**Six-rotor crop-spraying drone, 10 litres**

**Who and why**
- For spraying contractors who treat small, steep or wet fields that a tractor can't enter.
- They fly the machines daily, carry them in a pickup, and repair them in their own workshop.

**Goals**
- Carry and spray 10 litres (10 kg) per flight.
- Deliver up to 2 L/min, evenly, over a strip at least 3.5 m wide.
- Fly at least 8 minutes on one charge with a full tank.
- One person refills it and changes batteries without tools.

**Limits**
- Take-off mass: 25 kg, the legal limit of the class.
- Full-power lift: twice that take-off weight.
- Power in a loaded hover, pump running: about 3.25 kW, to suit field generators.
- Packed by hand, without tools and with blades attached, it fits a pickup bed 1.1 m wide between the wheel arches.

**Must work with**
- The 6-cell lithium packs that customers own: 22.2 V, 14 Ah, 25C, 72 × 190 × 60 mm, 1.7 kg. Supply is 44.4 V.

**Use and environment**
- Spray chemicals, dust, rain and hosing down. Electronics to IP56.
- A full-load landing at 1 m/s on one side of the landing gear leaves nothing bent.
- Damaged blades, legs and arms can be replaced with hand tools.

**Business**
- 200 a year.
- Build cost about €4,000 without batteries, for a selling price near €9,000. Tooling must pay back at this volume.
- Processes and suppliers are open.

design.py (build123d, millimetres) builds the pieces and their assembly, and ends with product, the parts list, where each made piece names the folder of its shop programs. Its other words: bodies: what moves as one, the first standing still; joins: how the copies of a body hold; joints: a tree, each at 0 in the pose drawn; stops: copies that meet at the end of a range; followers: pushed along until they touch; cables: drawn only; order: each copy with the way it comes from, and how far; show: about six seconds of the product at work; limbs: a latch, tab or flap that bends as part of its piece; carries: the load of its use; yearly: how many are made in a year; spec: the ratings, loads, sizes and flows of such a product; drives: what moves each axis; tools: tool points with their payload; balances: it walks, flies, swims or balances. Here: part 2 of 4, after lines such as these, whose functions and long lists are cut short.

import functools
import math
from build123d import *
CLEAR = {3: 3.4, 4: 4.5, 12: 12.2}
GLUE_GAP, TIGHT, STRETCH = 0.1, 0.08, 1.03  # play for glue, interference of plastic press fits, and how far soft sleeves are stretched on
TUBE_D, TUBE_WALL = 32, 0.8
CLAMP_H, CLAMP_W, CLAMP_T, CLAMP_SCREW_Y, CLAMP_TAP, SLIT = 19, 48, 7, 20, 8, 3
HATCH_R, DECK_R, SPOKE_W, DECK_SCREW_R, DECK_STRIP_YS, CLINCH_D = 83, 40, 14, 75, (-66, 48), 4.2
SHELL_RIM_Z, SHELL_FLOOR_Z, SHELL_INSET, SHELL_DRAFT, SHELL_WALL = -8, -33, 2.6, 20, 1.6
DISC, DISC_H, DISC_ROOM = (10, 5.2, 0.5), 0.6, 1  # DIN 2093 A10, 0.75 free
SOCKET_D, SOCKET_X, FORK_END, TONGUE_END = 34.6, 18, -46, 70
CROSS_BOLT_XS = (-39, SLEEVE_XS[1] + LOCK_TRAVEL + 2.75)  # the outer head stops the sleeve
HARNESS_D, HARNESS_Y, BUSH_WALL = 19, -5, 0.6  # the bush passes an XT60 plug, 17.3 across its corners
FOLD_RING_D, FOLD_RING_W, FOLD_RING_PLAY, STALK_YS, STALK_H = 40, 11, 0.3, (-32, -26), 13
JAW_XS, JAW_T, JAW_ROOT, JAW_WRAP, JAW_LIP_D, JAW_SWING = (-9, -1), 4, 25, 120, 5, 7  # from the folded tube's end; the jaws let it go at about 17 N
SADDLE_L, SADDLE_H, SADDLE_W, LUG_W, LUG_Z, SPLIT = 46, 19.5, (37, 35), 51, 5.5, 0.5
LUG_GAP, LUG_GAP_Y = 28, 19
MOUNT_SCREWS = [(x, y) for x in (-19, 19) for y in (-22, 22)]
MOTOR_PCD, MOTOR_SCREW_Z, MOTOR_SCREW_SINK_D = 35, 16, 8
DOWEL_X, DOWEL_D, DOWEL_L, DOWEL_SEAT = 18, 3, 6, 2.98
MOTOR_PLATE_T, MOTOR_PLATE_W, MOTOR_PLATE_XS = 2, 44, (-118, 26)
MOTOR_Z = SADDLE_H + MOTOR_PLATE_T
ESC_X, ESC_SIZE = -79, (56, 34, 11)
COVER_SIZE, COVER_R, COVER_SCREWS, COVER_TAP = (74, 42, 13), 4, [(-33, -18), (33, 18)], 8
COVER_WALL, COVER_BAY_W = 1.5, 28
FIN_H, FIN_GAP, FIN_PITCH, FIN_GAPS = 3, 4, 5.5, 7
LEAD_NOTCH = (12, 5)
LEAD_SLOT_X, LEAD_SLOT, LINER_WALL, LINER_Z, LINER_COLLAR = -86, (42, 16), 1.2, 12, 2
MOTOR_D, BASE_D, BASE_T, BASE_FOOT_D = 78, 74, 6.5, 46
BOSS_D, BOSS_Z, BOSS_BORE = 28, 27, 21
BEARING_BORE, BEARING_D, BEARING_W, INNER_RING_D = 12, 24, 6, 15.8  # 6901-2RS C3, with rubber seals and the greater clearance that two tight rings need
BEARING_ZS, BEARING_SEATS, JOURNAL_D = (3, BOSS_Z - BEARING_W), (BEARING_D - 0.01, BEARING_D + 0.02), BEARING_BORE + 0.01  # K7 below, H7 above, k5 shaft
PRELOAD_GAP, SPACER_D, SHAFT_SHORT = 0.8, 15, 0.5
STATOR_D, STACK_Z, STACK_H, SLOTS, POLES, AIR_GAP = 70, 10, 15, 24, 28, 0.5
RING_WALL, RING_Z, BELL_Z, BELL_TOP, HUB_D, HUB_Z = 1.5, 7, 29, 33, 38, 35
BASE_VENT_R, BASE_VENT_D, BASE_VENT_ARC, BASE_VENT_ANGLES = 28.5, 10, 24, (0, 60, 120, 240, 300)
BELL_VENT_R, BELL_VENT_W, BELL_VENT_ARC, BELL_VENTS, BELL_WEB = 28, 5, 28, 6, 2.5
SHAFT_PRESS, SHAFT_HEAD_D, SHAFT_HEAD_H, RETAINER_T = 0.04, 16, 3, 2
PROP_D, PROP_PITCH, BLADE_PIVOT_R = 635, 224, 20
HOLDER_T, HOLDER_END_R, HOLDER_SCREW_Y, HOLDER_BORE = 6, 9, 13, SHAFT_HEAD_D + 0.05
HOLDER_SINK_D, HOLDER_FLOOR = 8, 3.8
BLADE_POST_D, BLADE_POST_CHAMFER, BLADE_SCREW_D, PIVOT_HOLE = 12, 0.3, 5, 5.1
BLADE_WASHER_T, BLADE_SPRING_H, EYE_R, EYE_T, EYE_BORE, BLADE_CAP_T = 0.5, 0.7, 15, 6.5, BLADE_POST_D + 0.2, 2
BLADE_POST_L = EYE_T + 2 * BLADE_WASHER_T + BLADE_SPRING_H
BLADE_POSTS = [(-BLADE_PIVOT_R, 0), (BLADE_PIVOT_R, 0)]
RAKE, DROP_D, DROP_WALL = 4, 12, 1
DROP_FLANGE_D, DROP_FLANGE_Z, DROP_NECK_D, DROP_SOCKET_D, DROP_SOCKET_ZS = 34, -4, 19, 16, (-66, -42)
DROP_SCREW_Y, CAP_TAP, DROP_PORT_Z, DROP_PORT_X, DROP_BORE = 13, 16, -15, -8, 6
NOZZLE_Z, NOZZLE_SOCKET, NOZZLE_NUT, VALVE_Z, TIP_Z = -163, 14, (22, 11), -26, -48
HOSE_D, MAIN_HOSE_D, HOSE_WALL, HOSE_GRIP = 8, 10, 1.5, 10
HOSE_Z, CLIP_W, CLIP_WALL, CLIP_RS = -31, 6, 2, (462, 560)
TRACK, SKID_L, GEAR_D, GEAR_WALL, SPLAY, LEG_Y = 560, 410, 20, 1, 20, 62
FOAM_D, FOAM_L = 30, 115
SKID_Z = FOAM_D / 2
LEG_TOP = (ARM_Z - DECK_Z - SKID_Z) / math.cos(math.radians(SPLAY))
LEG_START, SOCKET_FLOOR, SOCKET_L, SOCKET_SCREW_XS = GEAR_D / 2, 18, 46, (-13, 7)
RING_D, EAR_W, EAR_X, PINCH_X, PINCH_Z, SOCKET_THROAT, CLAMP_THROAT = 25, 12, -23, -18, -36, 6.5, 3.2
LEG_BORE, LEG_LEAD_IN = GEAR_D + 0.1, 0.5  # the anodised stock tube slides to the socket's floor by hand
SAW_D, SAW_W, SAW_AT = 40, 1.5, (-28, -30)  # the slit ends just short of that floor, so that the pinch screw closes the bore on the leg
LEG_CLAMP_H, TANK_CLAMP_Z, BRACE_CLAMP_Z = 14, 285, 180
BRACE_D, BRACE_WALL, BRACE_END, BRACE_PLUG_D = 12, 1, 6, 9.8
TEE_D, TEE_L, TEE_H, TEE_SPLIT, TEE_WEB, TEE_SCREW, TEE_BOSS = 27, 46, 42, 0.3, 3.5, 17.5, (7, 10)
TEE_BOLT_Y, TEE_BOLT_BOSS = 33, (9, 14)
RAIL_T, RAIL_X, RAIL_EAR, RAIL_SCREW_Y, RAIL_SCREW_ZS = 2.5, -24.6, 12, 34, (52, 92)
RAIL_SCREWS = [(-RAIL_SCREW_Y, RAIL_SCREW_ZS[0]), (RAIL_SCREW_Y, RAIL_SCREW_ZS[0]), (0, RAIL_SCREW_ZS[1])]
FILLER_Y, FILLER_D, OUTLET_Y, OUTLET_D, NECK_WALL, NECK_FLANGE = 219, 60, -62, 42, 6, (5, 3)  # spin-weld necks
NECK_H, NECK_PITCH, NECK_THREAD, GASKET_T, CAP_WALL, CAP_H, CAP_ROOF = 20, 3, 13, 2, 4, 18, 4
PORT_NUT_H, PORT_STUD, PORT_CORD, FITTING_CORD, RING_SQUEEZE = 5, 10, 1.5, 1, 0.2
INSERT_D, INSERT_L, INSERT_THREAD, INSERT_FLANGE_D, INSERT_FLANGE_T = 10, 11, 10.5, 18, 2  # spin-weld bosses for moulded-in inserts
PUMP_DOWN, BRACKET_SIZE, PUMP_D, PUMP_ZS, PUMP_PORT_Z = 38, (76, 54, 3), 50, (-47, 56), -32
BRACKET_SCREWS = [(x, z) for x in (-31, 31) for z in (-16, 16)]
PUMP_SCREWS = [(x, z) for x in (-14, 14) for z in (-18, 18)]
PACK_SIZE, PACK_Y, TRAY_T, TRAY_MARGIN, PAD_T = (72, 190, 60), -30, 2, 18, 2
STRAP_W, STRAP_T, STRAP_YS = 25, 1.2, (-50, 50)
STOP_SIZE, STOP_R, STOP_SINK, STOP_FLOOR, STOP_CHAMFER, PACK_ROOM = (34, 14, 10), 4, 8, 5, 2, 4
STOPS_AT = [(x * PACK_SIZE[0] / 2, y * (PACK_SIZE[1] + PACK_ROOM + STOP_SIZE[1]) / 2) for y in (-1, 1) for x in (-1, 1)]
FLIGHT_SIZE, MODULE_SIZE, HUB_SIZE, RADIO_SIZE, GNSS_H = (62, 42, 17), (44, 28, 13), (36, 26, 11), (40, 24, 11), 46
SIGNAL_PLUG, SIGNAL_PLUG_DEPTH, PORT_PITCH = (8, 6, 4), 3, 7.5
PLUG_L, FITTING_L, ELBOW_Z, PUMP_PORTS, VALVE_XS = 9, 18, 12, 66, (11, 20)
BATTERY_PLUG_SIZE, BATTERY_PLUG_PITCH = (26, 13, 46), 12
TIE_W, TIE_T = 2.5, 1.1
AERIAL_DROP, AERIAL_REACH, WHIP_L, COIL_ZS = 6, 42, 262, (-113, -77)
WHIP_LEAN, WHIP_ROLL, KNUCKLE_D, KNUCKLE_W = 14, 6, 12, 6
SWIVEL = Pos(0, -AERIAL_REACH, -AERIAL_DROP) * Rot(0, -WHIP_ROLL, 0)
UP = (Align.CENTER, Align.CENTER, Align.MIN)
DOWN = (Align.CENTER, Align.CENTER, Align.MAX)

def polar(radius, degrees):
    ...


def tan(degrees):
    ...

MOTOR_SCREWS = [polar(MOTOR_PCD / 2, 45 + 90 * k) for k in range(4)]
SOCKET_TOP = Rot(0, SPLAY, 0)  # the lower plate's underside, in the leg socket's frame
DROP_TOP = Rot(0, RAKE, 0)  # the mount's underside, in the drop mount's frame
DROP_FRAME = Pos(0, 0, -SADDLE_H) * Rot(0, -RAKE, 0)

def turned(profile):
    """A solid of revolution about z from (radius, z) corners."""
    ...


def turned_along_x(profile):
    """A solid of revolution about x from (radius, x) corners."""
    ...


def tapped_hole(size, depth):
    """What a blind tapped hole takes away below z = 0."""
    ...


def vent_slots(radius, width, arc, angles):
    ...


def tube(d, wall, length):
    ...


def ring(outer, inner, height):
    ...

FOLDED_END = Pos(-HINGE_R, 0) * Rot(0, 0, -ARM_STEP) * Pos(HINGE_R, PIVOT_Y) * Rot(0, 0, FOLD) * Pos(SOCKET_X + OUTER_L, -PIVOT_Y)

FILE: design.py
def make_fold_clip():
    """A ring on the fork's socket, pinned by its cross bolt, with a stalk past the sleeve to a pair of springy jaws: the stop and the catch of the neighbour's folded arm."""
    bolt_x, (outer_y, inner_y), (jaw_start, jaw_end) = CROSS_BOLT_XS[0], STALK_YS, JAW_XS
    root, heel = bolt_x - FOLD_RING_W / 2, [tuple((FOLDED_END * Pos(x, TUBE_D / 2 + 1)).position)[:2] for x in JAW_XS]
    with BuildPart() as part:
        with BuildSketch() as stalk:
            Polygon((root, 0), (root, outer_y), (heel[0][0] - 2 * JAW_T, outer_y), *heel, (heel[1][0] - JAW_T, inner_y),
                    (root + FOLD_RING_W, inner_y), (root + FOLD_RING_W, 0), align=None)
            fillet([v for v in stalk.vertices() if bolt_x < v.X < bolt_x + FOLD_RING_W and v.Y < -1], 4)
            fillet([v for v in stalk.vertices() if v.X < bolt_x and v.Y < inner_y], FOLD_RING_W - 2)
        extrude(amount=STALK_H / 2, both=True)
        with Locations((bolt_x, 0, 0)):
            Cylinder(FOLD_RING_D / 2, FOLD_RING_W, rotation=(0, 90, 0))
            Cylinder(3.5, FOLD_RING_D)
            Cylinder(CLEAR[3] / 2, FOLD_RING_D, mode=Mode.SUBTRACT)
            Cylinder((SOCKET_D + FOLD_RING_PLAY) / 2, 2 * FOLD_RING_W, rotation=(0, 90, 0), mode=Mode.SUBTRACT)
        with BuildSketch(Plane(FOLDED_END * Plane.YZ.offset(jaw_start).location)):
            add(vent_slots((TUBE_D + JAW_T) / 2, JAW_T, 2 * JAW_WRAP, [0]))
            with Locations(*[polar((TUBE_D + JAW_LIP_D) / 2 + 0.02, side * JAW_WRAP) for side in (-1, 1)]):
                Circle(JAW_LIP_D / 2)
        extrude(amount=jaw_end - jaw_start)
    return part.part


def make_hose_clip():
    """A stretchy ring on the arm, with an eye for the hose; z runs along the arm."""
    with BuildPart() as part:
        with BuildSketch() as face:
            Circle(TUBE_D / 2 + CLIP_WALL)
            with Locations((-HOSE_Z, 0)):
                Circle(HOSE_D / 2 + CLIP_WALL + 0.25)
            with Locations((-HOSE_Z / 2, 0)):
                Rectangle(-HOSE_Z, 1.5 * CLIP_WALL)
            fillet([v for v in face.vertices() if abs(abs(v.Y) - 0.75 * CLIP_WALL) < 0.01], 1.5)
            Circle(round(TUBE_D / STRETCH) / 2, mode=Mode.SUBTRACT)
            with Locations((-HOSE_Z, 0)):
                Circle(HOSE_D / 2 + 0.25, mode=Mode.SUBTRACT)
        extrude(amount=CLIP_W / 2, both=True)
    return part.part


# ================================================================ motor mount

def saddle_section():
    """The extrusion that both halves of the split collar are cut from."""
    with BuildSketch(Plane.YZ) as section:
        half = [(LUG_W / 2, SPLIT), (LUG_W / 2, LUG_Z), (SADDLE_W[0] / 2, LUG_Z), (SADDLE_W[1] / 2, SADDLE_H)]
        Polygon(*half, *[(-y, z) for y, z in half[::-1]], align=None)
        fillet(section.vertices().group_by(Axis.Y)[-1], 1.5)
        fillet([v for v in section.vertices() if abs(v.Y - LUG_Z) < 0.01], 0.5)
        Circle(TUBE_D / 2, mode=Mode.SUBTRACT)
    return section.sketch


def lug_gaps():
    """What is milled away between the lugs."""
    with BuildSketch() as gaps:
        with Locations(*[(0, side * (LUG_GAP_Y + LUG_GAP / 4)) for side in (-1, 1)]):
            RectangleRounded(LUG_GAP, LUG_GAP / 2, 3.5)
    return gaps.sketch


def make_mount_saddle():
    """Its dowel stands in the tube and sets the rotor's axis upright and at its radius."""
    with BuildPart() as part:
        extrude(saddle_section(), SADDLE_L / 2, both=True)
        extrude(lug_gaps(), SADDLE_H, mode=Mode.SUBTRACT)
        with Locations(*MOUNT_SCREWS):
            Cylinder(3 / 2, 2 * LUG_Z + 1, mode=Mode.SUBTRACT)
        with Locations(*MOTOR_SCREWS):
            Cylinder(CLEAR[4] / 2, SADDLE_H, align=UP, mode=Mode.SUBTRACT)
            Cylinder(MOTOR_SCREW_SINK_D / 2, MOTOR_SCREW_Z, align=UP, mode=Mode.SUBTRACT)
        with Locations((DOWEL_X, 0)):
            Cylinder(DOWEL_SEAT / 2, SADDLE_H, align=UP, mode=Mode.SUBTRACT)
    return part.part


CAP_TAPS = [Rot(180, 0, 0) * DROP_FRAME * Pos(0, y) * Rot(180, 0, 0) for y in (-DROP_SCREW_Y, DROP_SCREW_Y)]


def make_mount_cap():
    """Drawn the same way up as the saddle, and turned over on the arm."""
    with BuildPart() as part:
        extrude(saddle_section(), SADDLE_L / 2, both=True)
        extrude(lug_gaps(), SADDLE_H, mode=Mode.SUBTRACT)
        with Locations(*MOUNT_SCREWS):
            Cylinder(CLEAR[3] / 2, 2 * LUG_Z + 1, mode=Mode.SUBTRACT)
        with Locations(*MOTOR_SCREWS):  # the saddle's counterbores, here for lightness
            Cylinder(MOTOR_SCREW_SINK_D / 2, MOTOR_SCREW_Z, align=UP, mode=Mode.SUBTRACT)
        with Locations(*CAP_TAPS):
            Cylinder(3 / 2, 2 * CAP_TAP, mode=Mode.SUBTRACT)
    return part.part


def motor_plate_outline():
    with BuildSketch() as plate:
        with Locations((sum(MOTOR_PLATE_XS) / 2, 0)):
            RectangleRounded(MOTOR_PLATE_XS[1] - MOTOR_PLATE_XS[0], MOTOR_PLATE_W, 7)
        Circle(BEARING_D / 2 - 1, mode=Mode.SUBTRACT)
        with Locations(*MOTOR_SCREWS):
            Circle(CLEAR[4] / 2, mode=Mode.SUBTRACT)
        with Locations(*[(ESC_X + x, y) for x, y in COVER_SCREWS]):
            Circle(CLEAR[3] / 2, mode=Mode.SUBTRACT)
        with Locations((LEAD_SLOT_X, 0)):
            SlotOverall(*LEAD_SLOT, mode=Mode.SUBTRACT)
    return plate.sketch


def make_motor_plate():
    with BuildPart() as part:
        extrude(motor_plate_outline(), MOTOR_PLATE_T)
    return part.part


def make_lead_liner():
    """Lines the harness slots of tube and motor plate, and closes the gap between them."""
    length, width = LEAD_SLOT
    with BuildPart() as part:
        with BuildSketch(Plane.XY.offset(LINER_Z)):
            SlotOverall(length + 2 * LINER_COLLAR, width + 2 * LINER_COLLAR)
        extrude(amount=SADDLE_H - LINER_Z)
        Cylinder(TUBE_D / 2, 2 * length, rotation=(0, 90, 0), mode=Mode.SUBTRACT)
        with BuildSketch(Plane.XY.offset(LINER_Z)):
            SlotOverall(length, width)
        extrude(amount=MOTOR_Z - LINER_Z)
        with BuildSketch(Plane.XY.offset(LINER_Z)):
            SlotOverall(length - 2 * LINER_WALL, width - 2 * LINER_WALL)
        extrude(amount=MOTOR_Z - LINER_Z, mode=Mode.SUBTRACT)
    return part.part


FIN_GAP_YS = [FIN_PITCH * (k - (FIN_GAPS - 1) / 2) for k in range(FIN_GAPS)]


def controller_pocket():
    with BuildSketch() as pocket:
        RectangleRounded(ESC_SIZE[0] + 1, COVER_SIZE[1] - 2 * COVER_WALL, 3.5)
        RectangleRounded(COVER_SIZE[0] - 2 * COVER_WALL, COVER_BAY_W, 3.5)
    return pocket.sketch


def make_controller_cover():
    """A finned lid that the speed controller is potted into, and which cools it."""
    length, width, height = COVER_SIZE
    with BuildPart() as part:
        with BuildSketch():
            RectangleRounded(length, width, COVER_R)
        extrude(amount=height + FIN_H)
        extrude(controller_pocket(), ESC_SIZE[2], mode=Mode.SUBTRACT)
        with Locations((length / 4, 0, 0)):
            Box(length / 2 + 2, *LEAD_NOTCH, align=UP, mode=Mode.SUBTRACT)
        with Locations(*[(0, y, height) for y in FIN_GAP_YS]):
            Box(length + 2, FIN_GAP, FIN_H, align=UP, mode=Mode.SUBTRACT)
        with Locations(*[Pos(at) * Rot(180, 0, 0) for at in COVER_SCREWS]):
            add(tapped_hole(3, COVER_TAP), mode=Mode.SUBTRACT)
    return part.part


# ================================================================ motor

LOWER_SEAT_Z, UPPER_SEAT_Z = BEARING_ZS[0] + BEARING_W, BEARING_ZS[1] - PRELOAD_GAP
BASE_BELOW = [(BASE_FOOT_D / 2, 0), (BASE_D / 2, BASE_T - 2.5)]
BASE_ABOVE = [(BOSS_D / 2 - 0.5, BOSS_Z), (BOSS_D / 2, BOSS_Z - 0.5), (BOSS_D / 2, STACK_Z), (BOSS_D / 2 + 1, STACK_Z), (BOSS_D / 2 + 1, BASE_T), (BASE_D / 2, BASE_T)]
BASE_LOWER_BORE = [(BEARING_SEATS[0] / 2 + 0.5, 0), (BEARING_SEATS[0] / 2, 0.5), (BEARING_SEATS[0] / 2, LOWER_SEAT_Z), (BOSS_BORE / 2, LOWER_SEAT_Z)]
BASE_UPPER_BORE = [(BEARING_SEATS[1] / 2 + 0.3, BOSS_Z), (BEARING_SEATS[1] / 2, BOSS_Z - 0.3), (BEARING_SEATS[1] / 2, UPPER_SEAT_Z), (BOSS_BORE / 2, UPPER_SEAT_Z)]


def make_motor_base():
    with BuildPart() as part:
        add(turned(BASE_BELOW + BASE_ABOVE[::-1] + BASE_UPPER_BORE + BASE_LOWER_BORE[::-1]))
        with BuildSketch():
            with Locations(*MOTOR_SCREWS):
                Circle(4 / 2)
            add(vent_slots(BASE_VENT_R, BASE_VENT_D, BASE_VENT_ARC, BASE_VENT_ANGLES))
            SlotCenterPoint((-BASE_D / 2, 0), (-BASE_VENT_R, 0), LEAD_NOTCH[0])  # for the phase leads
        extrude(amount=BASE_T, mode=Mode.SUBTRACT)
    return part.part


BELL_SPIGOT = (MOTOR_D - 2 * RING_WALL - GLUE_GAP / 2) / 2
BELL_ABOVE = [(HUB_D / 2 - 1, HUB_Z), (HUB_D / 2 + 1, BELL_TOP), (MOTOR_D / 2 - 6, BELL_TOP), (MOTOR_D / 2 - 0.7, BELL_TOP - 1.5), (MOTOR_D / 2, BELL_TOP - 2.2)]
BELL_RIM = [(BELL_SPIGOT - 0.3, BOSS_Z), (BELL_SPIGOT, BOSS_Z + 0.3), (BELL_SPIGOT, BELL_Z), (MOTOR_D / 2, BELL_Z)]
BELL_BELOW = [(INNER_RING_D / 2, BOSS_Z), (INNER_RING_D / 2 + 2, BELL_Z), (HUB_D / 2 - 2, BELL_Z), (HUB_D / 2 - 0.5, BELL_TOP - BELL_WEB),
              (BELL_SPIGOT - 5.5, BELL_TOP - BELL_WEB), (BELL_SPIGOT - 2, BOSS_Z)]
BELL_VENT_ANGLES = range(0, 360, 360 // BELL_VENTS)


def make_motor_bell():
    """With its shaft and magnet ring in, it is balanced to G2.5 by epoxy putty inside the rim of its recess."""
    with BuildPart() as part:
        add(turned([(BEARING_BORE / 2, BOSS_Z), *BELL_BELOW, *BELL_RIM, *BELL_ABOVE[::-1], (BEARING_BORE / 2, HUB_Z)]))
        with BuildSketch(Plane.XY.offset(HUB_Z)):
            add(vent_slots(BELL_VENT_R, BELL_VENT_W, BELL_VENT_ARC, BELL_VENT_ANGLES))
            with Locations((0, -HOLDER_SCREW_Y), (0, HOLDER_SCREW_Y)):
                Circle(4 / 2)
        extrude(amount=BOSS_Z - HUB_Z, mode=Mode.SUBTRACT)
    return part.part


SHAFT_END, SHAFT_TOP, SHAFT_TAP = BEARING_ZS[0] + SHAFT_SHORT, HUB_Z + SHAFT_HEAD_H, 10
SHAFT_HOLLOW_D, SHAFT_HOLLOW_Z = 8, 19
SHAFT_OUTSIDE = [(JOURNAL_D / 2 - 0.5, SHAFT_END), (JOURNAL_D / 2, SHAFT_END + 0.5), (JOURNAL_D / 2, BOSS_Z),
                 ((BEARING_BORE + SHAFT_PRESS) / 2, BOSS_Z + 0.5), ((BEARING_BORE + SHAFT_PRESS) / 2, HUB_Z), (SHAFT_HEAD_D / 2, HUB_Z),
                 (SHAFT_HEAD_D / 2, SHAFT_TOP - 0.5), (SHAFT_HEAD_D / 2 - 0.5, SHAFT_TOP)]


def make_motor_shaft():
    """Its head lies on the bell and centres the blade holder."""
    with BuildPart() as part:
        add(turned([(0, SHAFT_END), *SHAFT_OUTSIDE, (SHAFT_HOLLOW_D / 2, SHAFT_TOP), (SHAFT_HOLLOW_D / 2, SHAFT_HOLLOW_Z), (0, SHAFT_HOLLOW_Z)]))
        with Locations(Pos(0, 0, SHAFT_END) * Rot(180, 0, 0)):
            add(tapped_hole(4, SHAFT_TAP), mode=Mode.SUBTRACT)
    return part.part


def make_shaft_retainer():
    """Clamps inner rings, spacer and bell against the shaft's head, and carries the lift into the lower bearing."""
    return ring(INNER_RING_D, CLEAR[4], RETAINER_T)


SPACER_BORE, SPACER_L = BEARING_BORE + 0.1, BEARING_ZS[1] - LOWER_SEAT_Z


def make_bearing_spacer():
    """Keeps the retainer's clamping force off the balls."""
    return ring(SPACER_D, SPACER_BORE, SPACER_L)


def make_stator():
    """24 teeth on a pierced hub."""
    with BuildPart() as part:
        with BuildSketch(Plane.XY.offset(STACK_Z)):
            Circle(STATOR_D / 2)
            Circle(STATOR_D / 2 - 1.5, mode=Mode.SUBTRACT)
            with PolarLocations(STATOR_D / 2, SLOTS, 180 / SLOTS):
                Rectangle(5, 2, mode=Mode.SUBTRACT)
            with PolarLocations(STATOR_D / 2 - 7, SLOTS):
                Rectangle(12, 3)
            Circle(STATOR_D / 2 - 12)
            with PolarLocations(BOSS_D / 2 + 4, 6):
                Circle(2.5, mode=Mode.SUBTRACT)
            Circle((BOSS_D + GLUE_GAP / 2) / 2, mode=Mode.SUBTRACT)
        extrude(amount=STACK_H)
    return part.part


def make_winding():
    """The stator's 24 coils and the ring of wire that joins them."""
    with BuildPart() as coil:
        with BuildSketch(Plane.YZ.offset(STATOR_D / 2 - 11.5)):
            with Locations((0, STACK_Z + STACK_H / 2)):
                RectangleRounded(5.8, STACK_H + 4, 2)
                Rectangle(3, STACK_H, mode=Mode.SUBTRACT)
        extrude(amount=9.5)
    with BuildPart() as part:
        with PolarLocations(0, SLOTS):
            add(coil.part)
        with Locations((0, 0, STACK_Z - 2.5)):
            add(ring(STATOR_D - 12, STATOR_D - 20, 1.5))
    return part.part


def make_magnet_ring():
    with BuildPart() as part:
        with Locations((0, 0, RING_Z)):
            add(ring(MOTOR_D, MOTOR_D - 2 * RING_WALL, BELL_Z - RING_Z))
        with BuildSketch(Plane.XY.offset(STACK_Z)):  # 28 magnets
            with PolarLocations(STATOR_D / 2 + AIR_GAP, POLES):
                Rectangle(2.5, 6.5, align=(Align.MIN, Align.CENTER))
        extrude(amount=STACK_H)
    return part.part


# ================================================================ propeller hub

def holder_outline():
    with BuildSketch() as plan:
        SlotCenterToCenter(2 * BLADE_PIVOT_R, 2 * HOLDER_END_R)
        Circle(HUB_D / 2 - 0.5)
        fillet([v for v in plan.vertices() if abs(v.X) < BLADE_PIVOT_R - 1 and abs(v.Y) > 1], 4.5)
    return plan.sketch


def make_blade_holder():
    """Each blade turns on one of its posts, under a wave washer. The cap is screwed hard onto both posts and ties them together, so no screw is bent."""
    with BuildPart() as part:
        extrude(holder_outline(), HOLDER_T)
        with Locations(*BLADE_POSTS):
            Cylinder(BLADE_POST_D / 2, HOLDER_T + BLADE_POST_L, align=UP)
        chamfer(part.edges().group_by(Axis.Z)[-1], BLADE_POST_CHAMFER)
        Cylinder(HOLDER_BORE / 2, HOLDER_T, align=UP, mode=Mode.SUBTRACT)
        with Locations((0, -HOLDER_SCREW_Y, HOLDER_T), (0, HOLDER_SCREW_Y, HOLDER_T)):
            CounterBoreHole(CLEAR[4] / 2, HOLDER_SINK_D / 2, HOLDER_T - HOLDER_FLOOR)
        with Locations(*BLADE_POSTS):
            Cylinder(BLADE_SCREW_D / 2, HOLDER_T + BLADE_POST_L, align=UP, mode=Mode.SUBTRACT)
    return part.part


def blade_cap_outline(hole):
    with BuildSketch() as cap:
        SlotCenterToCenter(2 * BLADE_PIVOT_R, 2 * HOLDER_END_R)
        with Locations(*BLADE_POSTS):
            Circle(hole / 2, mode=Mode.SUBTRACT)
        SlotOverall(20, 8, mode=Mode.SUBTRACT)
    return cap.sketch


def make_blade_cap():
    with BuildPart() as part:
        extrude(blade_cap_outline(PIVOT_HOLE), BLADE_CAP_T)
    return part.part


# ================================================================ drop tube

DROP_TOP_Z = DROP_FLANGE_D / 2 * tan(RAKE) + 0.3
DROP_OUTSIDE = [(DROP_SOCKET_D / 2 - 0.5, DROP_SOCKET_ZS[0]), (DROP_SOCKET_D / 2, DROP_SOCKET_ZS[0] + 0.5), (DROP_SOCKET_D / 2, DROP_PORT_Z - 17),
                (DROP_NECK_D / 2, DROP_PORT_Z - 8), (DROP_NECK_D / 2, DROP_FLANGE_Z), (DROP_FLANGE_D / 2 - 0.5, DROP_FLANGE_Z),
                (DROP_FLANGE_D / 2, DROP_FLANGE_Z + 0.5), (DROP_FLANGE_D / 2, DROP_TOP_Z)]
DROP_BORE_Z, DROP_PORT_SINK_D, DROP_PORT_TAP = DROP_PORT_Z + 5, 14, 9
DROP_TUBE_L = DROP_SOCKET_ZS[1] - NOZZLE_Z + NOZZLE_SOCKET


def make_drop_mount():
    """The liquid comes in by the side port and goes on down the tube."""
    with BuildPart() as part:
        socket = (DROP_D + GLUE_GAP) / 2
        add(turned([*DROP_OUTSIDE, (0, DROP_TOP_Z), (0, DROP_BORE_Z + DROP_BORE / 2 * tan(31)), (DROP_BORE / 2, DROP_BORE_Z),
                    (DROP_BORE / 2, DROP_SOCKET_ZS[1]), (socket, DROP_SOCKET_ZS[1]), (socket, DROP_SOCKET_ZS[0])]))
        split(bisect_by=Plane(DROP_TOP), keep=Keep.BOTTOM)
        with Locations((0, -DROP_SCREW_Y), (0, DROP_SCREW_Y)):
            Cylinder(CLEAR[3] / 2, -2 * DROP_FLANGE_Z, mode=Mode.SUBTRACT)
        with Locations(Pos(DROP_PORT_X, 0, DROP_PORT_Z) * Rot(0, -90, 0)):
            Cylinder(DROP_PORT_SINK_D / 2, 5, align=UP, mode=Mode.SUBTRACT)
            add(tapped_hole(6, DROP_PORT_TAP), mode=Mode.SUBTRACT)
    return part.part


def make_drop_tube():
    return tube(DROP_D, DROP_WALL, DROP_TUBE_L)


# ================================================================ landing gear

LEG_L = LEG_TOP - SOCKET_FLOOR - LEG_START
PINCH_AT = Vector(TRACK / 2, 0, SKID_Z) + (Rot(0, -SPLAY, 0) * Pos(PINCH_X, 0, BRACE_CLAMP_Z)).position
BRACE_L = 2 * (PINCH_AT.X + BRACE_END)
SOCKET_TAP, FOAM_WALL = 9, round((FOAM_D - GEAR_D / STRETCH) / 2, 1)


def make_leg():
    with BuildPart() as part:
        add(tube(GEAR_D, GEAR_WALL, LEG_L))
        with Locations((TEE_BOLT_Y - LEG_START, 0, 0)):
            Cylinder(CLEAR[4] / 2, 2 * GEAR_D, mode=Mode.SUBTRACT)
    return part.part


def make_skid():
    return tube(GEAR_D, GEAR_WALL, SKID_L)


def make_skid_sleeve():
    return tube(FOAM_D, FOAM_WALL, FOAM_L)


def make_brace():
    with BuildPart() as part:
        add(tube(BRACE_D, BRACE_WALL, BRACE_L))
        with Locations((BRACE_END, 0, 0), (BRACE_L - BRACE_END, 0, 0)):
            Cylinder(CLEAR[4] / 2, 2 * BRACE_D, rotation=(90, 0, 0), mode=Mode.SUBTRACT)
    return part.part


BRACE_PLUG_OUTSIDE = [(BRACE_PLUG_D / 2 - 0.5, -BRACE_END), (BRACE_PLUG_D / 2, 0.5 - BRACE_END), (BRACE_PLUG_D / 2, BRACE_END)]


def make_brace_plug():
    """Fills the brace's end, so that its screw clamps through solid metal."""
    with BuildPart() as part:
        add(turned_along_x([(0, -BRACE_END), *BRACE_PLUG_OUTSIDE, (0, BRACE_END)]))
        Cylinder(CLEAR[4] / 2, 2 * BRACE_D, rotation=(90, 0, 0), mode=Mode.SUBTRACT)
    return part.part


def keyhole(throat):
    """A ring round the leg with an ear toward the middle of the aircraft, blended in with a radius."""
    with BuildSketch() as outline:
        Circle(RING_D / 2)
        with Locations((EAR_X / 2, 0)):
            Rectangle(-EAR_X, EAR_W)
        fillet(outline.vertices().group_by(Axis.X)[1], throat)
        fillet(outline.vertices().group_by(Axis.X)[0], 1)
    return outline.sketch


def make_leg_socket():
    with BuildPart() as part:
        extrude(keyhole(SOCKET_THROAT), SOCKET_L, both=True)
        split(bisect_by=Plane(SOCKET_TOP), keep=Keep.BOTTOM)
        with Locations((0, 0, -SOCKET_FLOOR)):
            Cylinder(LEG_BORE / 2, SOCKET_L, align=DOWN, mode=Mode.SUBTRACT)
        chamfer(part.faces().sort_by(Axis.Z)[0].inner_wires().edges(), LEG_LEAD_IN)
        with BuildSketch(Plane.XZ):  # sawn slit
            SlotCenterPoint((SAW_AT[0], SAW_AT[1] - SAW_D / 2), SAW_AT, SAW_D)
        extrude(amount=SAW_W / 2, both=True, mode=Mode.SUBTRACT)
        with Locations(Pos(PINCH_X, 0, PINCH_Z) * Rot(90, 0, 0)):
            Cylinder(CLEAR[4] / 2, 2 * EAR_W, mode=Mode.SUBTRACT)
        with Locations(*[SOCKET_TOP * Pos(x, 0, 0) for x in SOCKET_SCREW_XS]):
            add(tapped_hole(4, SOCKET_TAP), mode=Mode.SUBTRACT)
    return part.part


def make_leg_clamp():
    """Carries a tank rail or the brace on its pinch screw."""
    with BuildPart() as part:
        with BuildSketch():
            add(keyhole(CLAMP_THROAT))
            Circle(GEAR_D / 2, mode=Mode.SUBTRACT)
            with Locations((EAR_X, 0)):
                Rectangle(-2 * EAR_X, SLIT, mode=Mode.SUBTRACT)
        extrude(amount=LEG_CLAMP_H / 2, both=True)
        with Locations(Pos(PINCH_X, 0, 0) * Rot(90, 0, 0)):
            Cylinder(CLEAR[4] / 2, 2 * EAR_W, mode=Mode.SUBTRACT)
    return part.part


def tee_hollows():
    """The channels for skid and leg, and the pilot hole in the screw's boss."""
    with BuildPart() as part:
        Cylinder(GEAR_D / 2, 3 * TEE_L, rotation=(0, 90, 0))
        Cylinder(GEAR_D / 2, 2 * TEE_H, rotation=(-90, 0, 0), align=UP)
        with Locations((TEE_SCREW, TEE_SCREW)):
            Cone(1.25, 1.15, TEE_BOSS[1], align=UP)
    return part.part


def make_skid_tee():
    """One of two like halves: the skid runs along x, the leg along y. Each half's screw bites into the other's boss, and a bolt pins the leg."""
    with BuildPart() as part:
        Cylinder(TEE_D / 2, TEE_L + 2, rotation=(0, 90, 0))
        Cylinder(TEE_D / 2 - 0.5, TEE_H + 1, rotation=(-90, 0, 0), align=UP)
        fillet(part.edges(Select.NEW), 1.5)
        with Locations((0, TEE_BOLT_Y, GEAR_D / 4)):
            Cone(TEE_BOLT_BOSS[0] / 2 + 0.3, TEE_BOLT_BOSS[0] / 2, TEE_BOLT_BOSS[1] - GEAR_D / 4, align=UP)
        fillet(part.edges(Select.NEW), 0.8)
        with BuildSketch() as web:
            Polygon((-TEE_L / 2 - 1, 0), (TEE_L / 2 + 1, 0), (TEE_L / 2 + 1, TEE_SCREW + 3), (GEAR_D / 2, TEE_H - 6), (-GEAR_D / 2, TEE_H - 6),
                    (-TEE_L / 2 - 1, TEE_SCREW + 3), align=None)
        extrude(amount=TEE_WEB, taper=2)
        with Locations((TEE_SCREW, TEE_SCREW)):
            Cone(TEE_BOSS[0] / 2, TEE_BOSS[0] / 2 - 0.2, TEE_BOSS[1], align=UP)
        with BuildSketch(Plane.XY.offset(TEE_SPLIT)):
            with Locations((0, TEE_H)):
                Rectangle(TEE_L, TEE_H + TEE_D, align=(Align.CENTER, Align.MAX))
        extrude(amount=TEE_D, taper=2, mode=Mode.INTERSECT)
        on_web = part.edges().filter_by_position(Axis.Z, TEE_WEB - 0.01, TEE_WEB + 0.01)
        fillet([e for e in on_web if part.part.distance_to(e @ 0.5 + Vector(0, 0, 1)) < 0.5], 0.5)
        with Locations((0, TEE_BOLT_Y, GEAR_D / 4)):
            Cylinder(CLEAR[4] / 2, TEE_D, align=UP, mode=Mode.SUBTRACT)
        add(tee_hollows(), mode=Mode.SUBTRACT)
        with Locations((-TEE_SCREW, TEE_SCREW)):
            Cylinder(CLEAR[3] / 2, 2 * TEE_WEB, mode=Mode.SUBTRACT)
    return part.part


RAIL_HALF = LEG_Y - EAR_W / 2
RAIL_FLAT, RAIL_EAR_H = RAIL_HALF - 2 * RAIL_T, 2 * 9
RAIL_HOLE_Z = PINCH_X - RAIL_X + RAIL_T


def rail_web():
    with BuildSketch() as web:
        (low, high), ear = RAIL_SCREW_ZS, RAIL_EAR_H / 2
        half = [(RAIL_FLAT, -ear), (RAIL_FLAT, ear), (RAIL_SCREW_Y + 9, low + 4), (5, high + 8)]
        Polygon(*half, *[(-x, y) for x, y in half[::-1]], align=None)
        fillet([v for v in web.vertices() if v.Y > low], 6)
        with Locations((0, low / 2 - 2)):
            RectangleRounded(2 * RAIL_SCREW_Y - 6, low - 12, 10, mode=Mode.SUBTRACT)
        with Locations((0, (low + high) / 2 - 3)):
            Circle(13, mode=Mode.SUBTRACT)
        with Locations(*RAIL_SCREWS):
            Circle(CLEAR[4] / 2, mode=Mode.SUBTRACT)
    return web.sketch


def make_tank_rail():
    """Sheet: the web lies on three of the tank's bosses, and an ear at each end on a leg clamp."""
    with BuildPart() as part:
        extrude(rail_web(), RAIL_T)
        with BuildSketch(Plane.XZ):
            with Locations((RAIL_FLAT, 2 * RAIL_T)):
                Circle(2 * RAIL_T)
                Circle(RAIL_T, mode=Mode.SUBTRACT)
                Rectangle(2 * RAIL_T, 2 * RAIL_T, align=(Align.MIN, Align.MAX), mode=Mode.INTERSECT)
            with Locations((RAIL_HALF, 2 * RAIL_T)):
                Rectangle(RAIL_T, RAIL_EAR - RAIL_T, align=(Align.MAX, Align.MIN))
            mirror(about=Plane.YZ)
        extrude(amount=RAIL_EAR_H / 2, both=True)
        with Locations((0, 0, RAIL_HOLE_Z)):
            Cylinder(CLEAR[4] / 2, 3 * RAIL_HALF, rotation=(0, 90, 0), mode=Mode.SUBTRACT)
    return part.part


# ================================================================ tank fittings and battery tray

def cap_outside(neck):
    return [(neck / 2 + CAP_WALL - 1, CAP_ROOF - CAP_H), (neck / 2 + CAP_WALL, CAP_ROOF - CAP_H + 1), (neck / 2 + CAP_WALL, CAP_ROOF - 2), (neck / 2 + CAP_WALL - 2, CAP_ROOF)]


def tank_cap(neck):
    """A knurled screw cap with a hole for an M12 bulkhead fitting; z = 0 is its seat for the gasket."""
    return turned([(CLEAR[12] / 2, 0), (neck / 2, 0), (neck / 2, CAP_ROOF - CAP_H), *cap_outside(neck), (CLEAR[12] / 2, CAP_ROOF)])


def make_filler_cap():
    return tank_cap(FILLER_D)


def make_outlet_cap():
    return tank_cap(OUTLET_D)


def make_filler_gasket():
    return ring(FILLER_D - 0.5, FILLER_D - 2 * NECK_WALL, GASKET_T)


def make_outlet_strainer():
    """A mesh cup in a rubber rim that seals the outlet."""
    with BuildPart() as part:
        add(turned([(11, 0), (OUTLET_D / 2 - 0.25, 0), (OUTLET_D / 2 - 0.25, GASKET_T), (13, GASKET_T), (12, 26), (0, 26), (0, 25), (11, 25)]))
        with Locations((0, 0, 14)):
            for turn in (0, 90):
                Box(OUTLET_D, 5, 18, rotation=(0, 0, turn), mode=Mode.SUBTRACT)
    return part.part


def pump_bracket_outline():
    with BuildSketch() as plate:
        RectangleRounded(*BRACKET_SIZE[:2], 7)
        with Locations(*BRACKET_SCREWS, *PUMP_SCREWS):
            Circle(CLEAR[4] / 2, mode=Mode.SUBTRACT)
        SlotOverall(36, 16, mode=Mode.SUBTRACT)
    return plate.sketch


def make_pump_bracket():
    with BuildPart() as part:
        extrude(pump_bracket_outline(), BRACKET_SIZE[2])
        with Locations(*[Pos(at) * Rot(180, 0, 0) for at in PUMP_SCREWS]):
            CounterSinkHole(CLEAR[4] / 2, 4.5, counter_sink_angle=90)
    return part.part


def tray_windows():
    with BuildSketch() as windows:
        with GridLocations(PACK_SIZE[0], PACK_SIZE[1] / 3, 2, 3):
            RectangleRounded(PACK_SIZE[0] - 14, PACK_SIZE[1] / 3 - 9, 8)
    return windows.sketch


def battery_tray_outline():
    width, length = 2 * PACK_SIZE[0], PACK_SIZE[1]
    with BuildSketch() as tray:
        RectangleRounded(width + 6, length + 2 * TRAY_MARGIN, 8)
        with Locations(*[(side * (width / 2 + 5), y) for side in (-1, 1) for y in STRAP_YS]):
            RectangleRounded(10, STRAP_W + 4, 1.5, mode=Mode.SUBTRACT)
        add(tray_windows(), mode=Mode.SUBTRACT)
        with Locations(*STOPS_AT):
            Circle(CLEAR[4] / 2, mode=Mode.SUBTRACT)
    return tray.sketch


def make_battery_tray():
    with BuildPart() as part:
        extrude(battery_tray_outline(), TRAY_T)
    return part.part


def battery_pad_outline():
    with BuildSketch() as pad:
        RectangleRounded(2 * PACK_SIZE[0] - 1, PACK_SIZE[1] - 1, 3)
        add(tray_windows(), mode=Mode.SUBTRACT)
    return pad.sketch


def make_battery_pad():
    """Keeps the packs from sliding and from chafing on the tray."""
    with BuildPart() as part:
        extrude(battery_pad_outline(), PAD_T)
    return part.part

def make_battery_stop():
    with BuildPart() as part:
        with BuildSketch():
            RectangleRounded(*STOP_SIZE[:2], STOP_R)
        extrude(amount=STOP_SIZE[2])
        chamfer(part.edges().group_by(Axis.Z)[-1], STOP_CHAMFER)
        with Locations((0, 0, STOP_SIZE[2])):
            CounterBoreHole(CLEAR[4] / 2, STOP_SINK / 2, STOP_SIZE[2] - STOP_FLOOR)
    return part.part


# ================================================================ bought parts

def cap_screw(d, length):
    """ISO 4762."""
    head, key = {3: (5.5, 2.5), 4: (7, 3), 5: (8.5, 4)}[d]
    with BuildPart() as part:
        add(turned([(0, -length), (0.38 * d, -length), (d / 2, 0.12 * d - length), (d / 2, 0), (head / 2, 0), (head / 2, 0.9 * d), (0.45 * head, d), (0, d)]))
        with BuildSketch(Plane.XY.offset(d)):
            RegularPolygon(key / 2, 6, major_radius=False)
        extrude(amount=-0.55 * d, mode=Mode.SUBTRACT)
    return part.part


def button_screw(d, length):
    """ISO 7380."""
    head, key = {3: (5.7, 2), 4: (7.6, 2.5)}[d]
    with BuildPart() as part:
        with BuildSketch(Plane.XZ):
            with BuildLine():
                Polyline((0.4 * d, 0.55 * d), (0, 0.55 * d), (0, -length), (0.38 * d, -length), (d / 2, 0.12 * d - length), (d / 2, 0), (head / 2, 0), (head / 2, 0.08 * d))
                RadiusArc((head / 2, 0.08 * d), (0.4 * d, 0.55 * d), -head * 0.6)
            make_face()
        revolve(axis=Axis.Z)
        with BuildSketch(Plane.XY.offset(0.55 * d)):
            RegularPolygon(key / 2, 6, major_radius=False)
        extrude(amount=-0.35 * d, mode=Mode.SUBTRACT)
    return part.part


def countersunk_screw(length):
    """ISO 10642, M4."""
    return turned([(0, -length), (1.6, -length), (2, 0.4 - length), (2, -2.48), (4.48, 0), (0, 0)])


def make_tapping_screw():
    """2.9 x 13, pan head."""
    with BuildPart() as part:
        add(turned([(0, -13), (0.3, -13), (1.45, -10.7), (1.45, 0), (2.75, 0), (2.75, 1.4), (1.8, 2.4), (0, 2.4)]))
        with Locations((0, 0, 2.4)):
            for turn in (0, 90):
                Box(3, 0.7, 2.4, rotation=(0, 0, turn), mode=Mode.SUBTRACT)
    return part.part


def lock_nut(d):
    """ISO 10511."""
    flats, body, height = {3: (5.5, 2.4, 4), 4: (7, 3.2, 5)}[d]
    with BuildPart() as part:
        with BuildSketch():
            RegularPolygon(flats / 2, 6, major_radius=False)
        extrude(amount=body)
        with Locations((0, 0, body)):
            Cone(0.47 * flats, 0.4 * flats, height - body, align=UP)
        Cylinder(d / 2, height, align=UP, mode=Mode.SUBTRACT)
    return part.part


def hex_pillar(height, stud):
    """An M3 pillar, tapped through, or tapped from above with a stud below."""
    with BuildPart() as part:
        with BuildSketch():
            RegularPolygon(5.5 / 2, 6, major_radius=False)
        extrude(amount=height)
        with Locations((0, 0, height)):
            Hole(3 / 2, height - 1 if stud else height)
        if stud:
            Cylinder(3 / 2, stud, align=DOWN)
    return part.part


def make_disc_spring():
    """As pressed down."""
    outer, inner, thickness = DISC
    return turned([(outer / 2, 0), (outer / 2, thickness), (inner / 2, DISC_H), (inner / 2, DISC_H - thickness)])


def make_deck_nut():
    """Self-clinching, M3."""
    return turned([(1.5, -0.9), (CLINCH_D / 2, -0.9), (CLINCH_D / 2, 0), (3.15, 0), (3.15, 1.5), (1.5, 1.5)])


def make_port_nut():
    with BuildPart() as part:
        with BuildSketch():
            RegularPolygon(17 / 2, 6, major_radius=False)
            Circle(12 / 2, mode=Mode.SUBTRACT)
        extrude(amount=PORT_NUT_H)
    return part.part


def ring_groove(stud, cord):
    """What a fitting's shoulder at z = 0 leaves free for its O-ring."""
    return ring(stud + 2.8 * cord, stud, (1 - RING_SQUEEZE) * cord)


def lead_section(lead, spread, grow=0):
    """One lead, or two that lie spread apart along x."""
    return SlotOverall(lead + spread + grow, lead + grow, mode=Mode.PRIVATE) if spread else Circle((lead + grow) / 2, mode=Mode.PRIVATE)


def cable_tie(lead, spread=0):
    with BuildPart() as part:
        with BuildSketch():
            add(lead_section(lead, spread, 0.1 + 2 * TIE_T))
            add(lead_section(lead, spread, 0.1), mode=Mode.SUBTRACT)
        extrude(amount=TIE_W)
        with Locations((0, lead / 2 + 0.5, 0)):
            Box(4.5, 4, TIE_W + 1, align=(Align.CENTER, Align.MIN, Align.MIN))
    return part.part


def make_tank_insert():
    """A polyethylene boss with a blind brass thread; its flange is spin-welded onto the tank's wall at z = 0."""
    pilot, floor = INSERT_D / 2 - 0.1, INSERT_FLANGE_T - INSERT_THREAD
    return turned([(0, -INSERT_L), (pilot, -INSERT_L), (pilot, 0), (INSERT_FLANGE_D / 2, 0), (INSERT_FLANGE_D / 2, INSERT_FLANGE_T),
                   (2, INSERT_FLANGE_T), (2, floor), (0, floor)])


def tank_neck(d):
    """A threaded neck whose flange is spin-welded onto the tank's wall at z = 0."""
    bore, pilot, (reach, flange) = d / 2 - NECK_WALL, (d - NECK_WALL - 0.2) / 2, NECK_FLANGE
    return turned([(bore, -2), (pilot, -2), (pilot, 0), (d / 2 + reach, 0), (d / 2 + reach, flange), (d / 2, flange), (d / 2, NECK_H), (bore, NECK_H)])


def grommet(panel, hole, bore, spread=0):
    groove, lip = hole / 2, hole / 2 + 1
    with BuildPart() as part:
        add(turned([(0, -1.5), (groove, -1.5), (lip, 0), (groove, 0), (groove, panel), (lip, panel), (groove, panel + 1.5), (0, panel + 1.5)]))
        with BuildSketch():
            add(lead_section(bore, spread))
        extrude(amount=panel + 2, both=True, mode=Mode.SUBTRACT)
    return part.part


def make_harness_bush():
    bore, shank, flange = HARNESS_D / 2 - BUSH_WALL, (HARNESS_D + TIGHT) / 2, HARNESS_D / 2 + BUSH_WALL
    return turned([(bore, -SOCKET_X), (shank - 0.3, -SOCKET_X), (shank, 1 - SOCKET_X), (shank, 0), (flange, 0), (flange, 1), (bore + 0.5, 1), (bore, 0.5)])


def make_skid_plug():
    shank = (GEAR_D / 2 - GEAR_WALL) * STRETCH
    return turned([(0, -12), (shank - 1, -12), (shank, -10), (shank, 0), (GEAR_D / 2, 0), (GEAR_D / 2 - 1.5, 2), (0, 2)])


def make_arm_lamp():
    with BuildPart() as part:
        Cylinder((TUBE_D - GLUE_GAP) / 2 - TUBE_WALL, 12, align=DOWN)
        Cylinder(TUBE_D / 2 - 4, 3, align=UP)
        fillet(part.edges().group_by(Axis.Z)[-1], 2.5)
    return part.part


def make_speed_controller():
    with BuildPart() as part:
        with BuildSketch():
            RectangleRounded(*ESC_SIZE[:2], 3.5)
        extrude(amount=ESC_SIZE[2])
    return part.part


def cased_unit(size, ports):
    """A cased electronic unit on a pad of foam tape; ports are the mouths of its keyed sockets, x outward."""
    with BuildPart() as part:
        Box(size[0] - 4, size[1] - 4, 1.5, align=UP)
        with BuildSketch(Plane.XY.offset(1.5)):
            RectangleRounded(*size[:2], 3)
        extrude(amount=size[2] - 1.5)
        chamfer(part.edges().group_by(Axis.Z)[-1], 1)
        with Locations(*ports):
            add(signal_plug(-TIGHT / 2), mode=Mode.SUBTRACT)
    return part.part


def signal_plug(grow=0):
    """A latching four-pole plug, keyed by two bevels; the socket's mouth is at x = 0 and faces +x."""
    length, width, height = SIGNAL_PLUG
    with BuildPart() as part:
        with BuildSketch(Plane.YZ.offset(-SIGNAL_PLUG_DEPTH)) as section:
            Rectangle(width + grow, height + grow)
            chamfer(section.vertices().group_by(Axis.Y)[0], 1)
        extrude(amount=length)
    return part.part


FLIGHT_PORTS = [Rot(0, 0, turn) * Pos(FLIGHT_SIZE[0] / 2, n * PORT_PITCH, FLIGHT_SIZE[2] / 2) for turn in (0, 180) for n in range(-2, 3)]
HUB_PORTS = [Pos(x, HUB_SIZE[1] / 2, HUB_SIZE[2] / 2 + 0.5) * Rot(0, 0, 90) for x in (10, -10)]
MODULE_PORT = Pos(14, -MODULE_SIZE[1] / 2, MODULE_SIZE[2] / 2) * Rot(0, 0, -90)
RADIO_PORT = Pos(13, RADIO_SIZE[1] / 2, RADIO_SIZE[2] / 2 + 0.5) * Rot(0, 0, 90)


def make_satellite_receiver():
    return turned([(0, 0), (7, 0), (7, 2), (3, 4), (3, GNSS_H - 14), (16, GNSS_H - 12), (21, GNSS_H - 10), (21, GNSS_H - 4), (17, GNSS_H), (0, GNSS_H)])


def power_socket(size):
    """An Amass right-angle socket, keyed by two bevels; its mouth is at x = 0 and faces +x."""
    length, width, height = size
    with BuildPart() as part:
        Box(length, width, height, align=(Align.MAX, Align.CENTER, Align.MIN))
        extrude(plug_section(size, 0), -length / 2, mode=Mode.SUBTRACT)
    return part.part


def plug_section(size, grow):
    with BuildSketch(Plane.YZ) as section:
        with Locations((0, size[2] / 2)):
            Rectangle(size[1] - 2 + grow, size[2] - 2 + grow)
        chamfer(section.vertices().group_by(Axis.X)[0], size[2] / 5)
    return section.sketch


def power_plug(size):
    with BuildPart() as part:
        extrude(plug_section(size, TIGHT / 2), -size[0] / 2)
        extrude(plug_section(size, 2), PLUG_L)
    return part.part


def make_battery_plug():
    """A mated pair of two-pole plugs, along z, with the poles side by side along x."""
    width, height, length = BATTERY_PLUG_SIZE
    with BuildPart() as part:
        with BuildSketch():
            SlotOverall(width, height)
        extrude(amount=length / 2, both=True)
        chamfer(part.edges().group_by(Axis.Z)[0] + part.edges().group_by(Axis.Z)[-1], 2)
        with BuildSketch():  # the seam between the halves
            SlotOverall(width + 2, height + 2)
            SlotOverall(width - 1.5, height - 1.5, mode=Mode.SUBTRACT)
        extrude(amount=0.5, both=True, mode=Mode.SUBTRACT)
    return part.part


def make_battery():
    with BuildPart() as part:
        Box(*PACK_SIZE, align=UP)
        fillet(part.edges(), 3)
    return part.part


def make_battery_strap():
    width, height = 2 * PACK_SIZE[0], PACK_SIZE[2] + PAD_T + TRAY_T
    with BuildPart() as part:
        with BuildSketch(Plane.XZ) as loop:
            with Locations((0, height / 2)):
                Rectangle(width, height)
            fillet(loop.vertices().group_by(Axis.Y)[-1], 3)
            inner = loop.sketch_local
            offset(amount=STRAP_T)
            add(inner, mode=Mode.SUBTRACT)
        extrude(amount=STRAP_W / 2, both=True)
    return part.part


def make_aerial_jack():
    """A right-angle SMA bulkhead jack; z = 0 is the outside of the lower shell."""
    with BuildPart() as part:
        Cylinder(3.2, SHELL_WALL + 6, align=UP)
        Box(10, 10, 11, align=DOWN)
        with Locations((0, -5, -AERIAL_DROP)):
            Cylinder(3.2, 8, rotation=(90, 0, 0), align=UP)
    return part.part


def make_aerial_nut():
    with BuildPart() as part:
        with BuildSketch():
            RegularPolygon(4.5, 6, major_radius=False)
            Circle(3.2, mode=Mode.SUBTRACT)
        extrude(amount=2)
    return part.part


def make_aerial_swivel():
    """Screws on the jack and ends in the fork of the whip's knuckle."""
    with BuildPart() as part:
        with Locations(SWIVEL):
            Cylinder(4.5, AERIAL_REACH - 6, rotation=(-90, 0, 0), align=UP)
            Cylinder(KNUCKLE_D / 2, KNUCKLE_D, rotation=(0, 90, 0))
            Cylinder(KNUCKLE_D / 2 + 0.5, KNUCKLE_W, rotation=(0, 90, 0), mode=Mode.SUBTRACT)
        with Locations((0, -6, -AERIAL_DROP)):
            Cylinder(3.2, 7, rotation=(90, 0, 0), align=UP, mode=Mode.SUBTRACT)
    return part.part


def make_aerial():
    """The whip hangs from its knuckle in flight, and is swung up straight to let the right battery out."""
    with BuildPart() as part:
        Cylinder(KNUCKLE_D / 2, KNUCKLE_W, rotation=(0, 90, 0))
        add(turned([(0, 0), (2.8, 0), (2.8, -7), (6, -8), (6, -14), (4.7, -16), (4.7, -32), (2.5, -36), (2.5, COIL_ZS[1]), (1.5, COIL_ZS[1]), (1.5, -WHIP_L), (0, -WHIP_L)]))
    return part.part


def make_aerial_coil():
    return turned([(1.5, COIL_ZS[1]), (6, COIL_ZS[1]), (7, COIL_ZS[1] - 2), (7, COIL_ZS[0] + 2), (6, COIL_ZS[0]), (1.5, COIL_ZS[0])])


def hose_socket(d):
    """The bore of a push-in port whose mouth is at z = 0 and faces +z."""
    return turned([(0, 0), (d / 2 + 0.5, 0), ((d - TIGHT) / 2, -0.5), ((d - TIGHT) / 2, -HOSE_GRIP), (0, -HOSE_GRIP)])


def hose(d, start, points, end):
    """A length of hose from one port to another."""
    mouths, ways = [port.position for port in (start, end)], [Plane(port).z_dir for port in (start, end)]
    with BuildPart() as part:
        with BuildLine() as run:
            Line(mouths[0] - ways[0] * HOSE_GRIP, mouths[0] + ways[0])
            Spline(mouths[0] + ways[0], *points, mouths[1] + ways[1], tangents=(ways[0], -ways[1]), tangent_scalars=(1, 1))
            Line(mouths[1] + ways[1], mouths[1] - ways[1] * HOSE_GRIP)
        with BuildSketch(Plane(start).offset(-HOSE_GRIP)):
            Circle(d / 2)
            Circle(d / 2 - HOSE_WALL, mode=Mode.SUBTRACT)
        sweep(path=run.wire())
    return part.part


PUMP_MOUTHS = [Pos(side * PUMP_PORTS / 2, -PUMP_D / 2, PUMP_PORT_Z) * Rot(0, side * 90, 0) for side in (-1, 1)]
ELBOW_MOUTH = Pos(FITTING_L + 6, 0, ELBOW_Z) * Rot(0, 90, 0)
TEE_FEED, TEE_BRANCHES = Pos(0, 0, -FITTING_L) * Rot(180, 0, 0), [Pos(side * FITTING_L, 0, 0) * Rot(0, side * 90, 0) for side in (1, -1)]


def make_pump():
    """Foot on y = 0, motor toward +z, head toward -z with a 10 mm push-in port at each side."""
    low, high = PUMP_ZS
    with BuildPart() as part:
        with Locations((0, -PUMP_D / 2, high)):
            Cylinder(PUMP_D / 2 - 1, high, align=DOWN)
        fillet(part.edges().group_by(Axis.Z)[-1], 4)
        with BuildSketch(Plane.XY.offset(low + 6)):
            with Locations((0, -PUMP_D / 2)):
                RectangleRounded(PUMP_D - 8, PUMP_D - 8, 9)
        extrude(amount=-low)
        with Locations((0, -PUMP_D / 2, low)):
            Cylinder(PUMP_D / 2 - 10, 6, align=UP)
            Cylinder(6, 4, align=DOWN)  # the cap of the bypass valve's spring
        with Locations((0, -PUMP_D / 2, low + 6)), GridLocations(PUMP_D - 20, PUMP_D - 20, 2, 2):  # the head's screws
            Cylinder(2.75, 3, align=DOWN)
        with Locations((0, 4 - PUMP_D, low + 9)), GridLocations(9, 1, 3, 1):  # ribs up the head's front
            Box(2, 6, -low - 26, align=UP)
        with Locations((0, -PUMP_D / 2, -16)):  # the joint flange of the diaphragm
            Box(PUMP_D, PUMP_D, 6)
        Box(PUMP_D - 10, 14, PUMP_D, align=(Align.CENTER, Align.MAX, Align.CENTER))
        with Locations((0, -PUMP_D / 2, PUMP_PORT_Z)):
            Cylinder(8, PUMP_PORTS, rotation=(0, 90, 0))
            Cylinder(3.5, PUMP_PORTS, rotation=(0, 90, 0), mode=Mode.SUBTRACT)
        with Locations(*PUMP_MOUTHS):
            add(hose_socket(MAIN_HOSE_D), mode=Mode.SUBTRACT)
        with Locations(*[Pos(x, 0, z) * Rot(90, 0, 0) for x, z in PUMP_SCREWS]):
            Cylinder(4 / 2, 9, align=UP, mode=Mode.SUBTRACT)
        with Locations((0, -PUMP_D / 2, 0)):
            add(turned([(0, -12), (12, -12), (12, 0), (4.05, 0), (4.05, 8), (15.5, 8), (15.5, high - 9), (0, high - 9)]), mode=Mode.SUBTRACT)
            with Locations((0, 0, -6)):  # the crank chamber's breather
                Cylinder(1.5, PUMP_D, rotation=(-90, 0, 0), align=UP, mode=Mode.SUBTRACT)
    return part.part


def make_pump_rotor():
    """The motor's rotor with the eccentric that works the diaphragm."""
    with BuildPart() as part:
        add(turned([(0, -2), (4, -2), (4, 8.1), (15, 8.1), (15, PUMP_ZS[1] - 9.1), (0, PUMP_ZS[1] - 9.1)]))
        with Locations((2, 0, -2)):
            Cylinder(8, 8, align=DOWN)
    return part.part


def push_fit(hose, ways, stud=0, stud_l=0):
    """A push-in fitting: a barrel for the hose along each (start, direction), and a threaded stud below z = 0."""
    with BuildPart() as part:
        for start, way in ways:
            with Locations(Plane(start, z_dir=way)):
                add(turned([(0, -hose / 2), (hose / 2 + 2, -hose / 2), (hose / 2 + 3, 4), (hose / 2 + 3, FITTING_L - 3), (hose / 2 + 1, FITTING_L - 3),
                            (hose / 2 + 1, FITTING_L - 1.5), (hose / 2 + 3, FITTING_L - 1.5), (hose / 2 + 3, FITTING_L), (0, FITTING_L)]))
        if stud:
            with BuildSketch():
                RegularPolygon(stud / 2 + 2.5, 6, major_radius=False)
            extrude(amount=6)
            Cylinder(stud / 2, stud_l, align=DOWN)
            add(ring_groove(stud, FITTING_CORD), mode=Mode.SUBTRACT)
            Cylinder(stud / 2 - 1.5, 2 * ways[0][0][2] + 2 * stud_l, mode=Mode.SUBTRACT)
        for start, way in ways:
            with Locations(Plane(start, z_dir=way)):
                Cylinder(hose / 2 - 1.2, FITTING_L, align=UP, mode=Mode.SUBTRACT)
    return part.part


def make_drop_fitting():
    return push_fit(HOSE_D, [((0, 0, HOSE_D), (0, 0, 1))], 6, 6)


def make_outlet_elbow():
    with BuildPart() as part:
        add(turned([(0, -PORT_STUD), (6, -PORT_STUD), (6, 0), (9.5, 0), (9.5, ELBOW_Z + 8), (7, ELBOW_Z + 10), (0, ELBOW_Z + 10)]))
        add(ring_groove(12, PORT_CORD), mode=Mode.SUBTRACT)
        with Locations((0, 0, ELBOW_Z)):
            Cylinder(9, FITTING_L + 6, rotation=(0, 90, 0), align=UP)
            Cylinder(3.5, FITTING_L + 6, rotation=(0, 90, 0), align=UP, mode=Mode.SUBTRACT)
        Cylinder(3.75, 2 * ELBOW_Z + 6, mode=Mode.SUBTRACT)
        with Locations(ELBOW_MOUTH):
            add(hose_socket(MAIN_HOSE_D), mode=Mode.SUBTRACT)
    return part.part


def make_hose_tee():
    """Two branches along x, and the feed from -z."""
    with BuildPart() as part:
        for turn, d in (((0, 90, 0), HOSE_D), ((0, -90, 0), HOSE_D), ((180, 0, 0), MAIN_HOSE_D)):
            Cylinder(d / 2 + 2.5, FITTING_L, rotation=turn, align=UP)
        Sphere(MAIN_HOSE_D / 2 + 3)
        Cylinder(HOSE_D / 2 - 1, 2 * FITTING_L, rotation=(0, 90, 0), mode=Mode.SUBTRACT)
        Cylinder(MAIN_HOSE_D / 2 - 2.2, FITTING_L, align=DOWN, mode=Mode.SUBTRACT)
        with Locations(*TEE_BRANCHES):
            add(hose_socket(HOSE_D), mode=Mode.SUBTRACT)
        with Locations(TEE_FEED):
            add(hose_socket(MAIN_HOSE_D), mode=Mode.SUBTRACT)
    return part.part


def make_branch_tee():
    with BuildPart() as part:
        Cylinder(HOSE_D / 2 + 3, 2 * FITTING_L, rotation=(0, 90, 0))
        Cylinder(HOSE_D / 2 + 2.5, FITTING_L, align=DOWN)
        Cylinder(HOSE_D / 2 - 1, 2 * FITTING_L, rotation=(0, 90, 0), mode=Mode.SUBTRACT)
        Cylinder(HOSE_D / 2 - 1.2, FITTING_L, align=DOWN, mode=Mode.SUBTRACT)
        with Locations(TEE_FEED):
            add(hose_socket(HOSE_D), mode=Mode.SUBTRACT)
    return part.part


def make_tank_vent():
    """Lets air in as the pump draws and out as the shut tank warms, and stays shut against slosh."""
    with BuildPart() as part:
        add(turned([(2, -PORT_STUD), (6, -PORT_STUD), (6, 0), (9.5, 0), (9.5, 5), (8, 7), (2, 7)]))
        add(ring_groove(12, PORT_CORD), mode=Mode.SUBTRACT)
    return part.part


def make_nozzle_body():
    """A compression nut clamps and seals it on the tube. The liquid goes out to the diaphragm under the yellow cap, and back through the seat to the tip."""
    with BuildPart() as part:
        socket, (nut_d, nut_h) = DROP_D / 2, NOZZLE_NUT
        add(turned([(socket, -0.5), (socket + 0.5, 0), (nut_d / 2 - 2, 0), (nut_d / 2, -2), (nut_d / 2, -nut_h), (9.5, -nut_h), (9.5, TIP_Z), (8, TIP_Z), (8, TIP_Z - 10), (3, TIP_Z - 10), (3, VALVE_Z + 2), (0, VALVE_Z + 2),
                    (0, VALVE_Z + 4), (3, VALVE_Z + 4), (3, -NOZZLE_SOCKET), (socket, -NOZZLE_SOCKET)]))
        with PolarLocations(nut_d / 2 + 1, 8):
            Cylinder(2, nut_h, align=DOWN, mode=Mode.SUBTRACT)
        with Locations(Pos(0, 0, VALVE_Z) * Rot(0, -90, 0)):
            with Locations((0, 0, 4)):
                Cylinder(10, VALVE_XS[1] - 4, align=UP)
            with Locations((0, 0, VALVE_XS[1] - 3)):
                add(ring(17, 7, 3), mode=Mode.SUBTRACT)
            with Locations((0, 0, 0), (6, 0, 0)):
                Cylinder(1.75, VALVE_XS[1], align=UP, mode=Mode.SUBTRACT)
    return part.part


def make_valve_cap():
    """Holds the anti-drip diaphragm and its spring."""
    depth = VALVE_XS[1] - VALVE_XS[0]
    with BuildPart() as part:
        add(turned([(10, 0), (14.5, 0), (15, 1), (15, depth + 3), (12, depth + 6), (8, depth + 7), (8, depth + 11), (0, depth + 11), (0, depth + 0.5), (10, depth + 0.5)]))
        with PolarLocations(16, 10):
            Cylinder(2, depth + 6, align=UP, mode=Mode.SUBTRACT)
    return part.part


def make_tip_cap():
    """A winged screw cap that clamps its flat fan tip at any angle; the fan spreads along y."""
    with BuildPart() as part:
        add(turned([(8, 0), (13, 0), (13, -11), (9, -16), (5, -16), (4, -21), (0.6, -21), (0.6, -19), (3, -17), (3, -10), (8, -10)]))
        with Locations((-12.5, 0, -1), (12.5, 0, -1)):
            Box(6, 4, 10, align=DOWN)
        with Locations((0, 0, -21)):
            Box(1, 10, 2, mode=Mode.SUBTRACT)
    return part.part


# ================================================================ where things stand

FLIP = Rot(180, 0, 0)
ALONG_X = Rot(0, 90, 0)
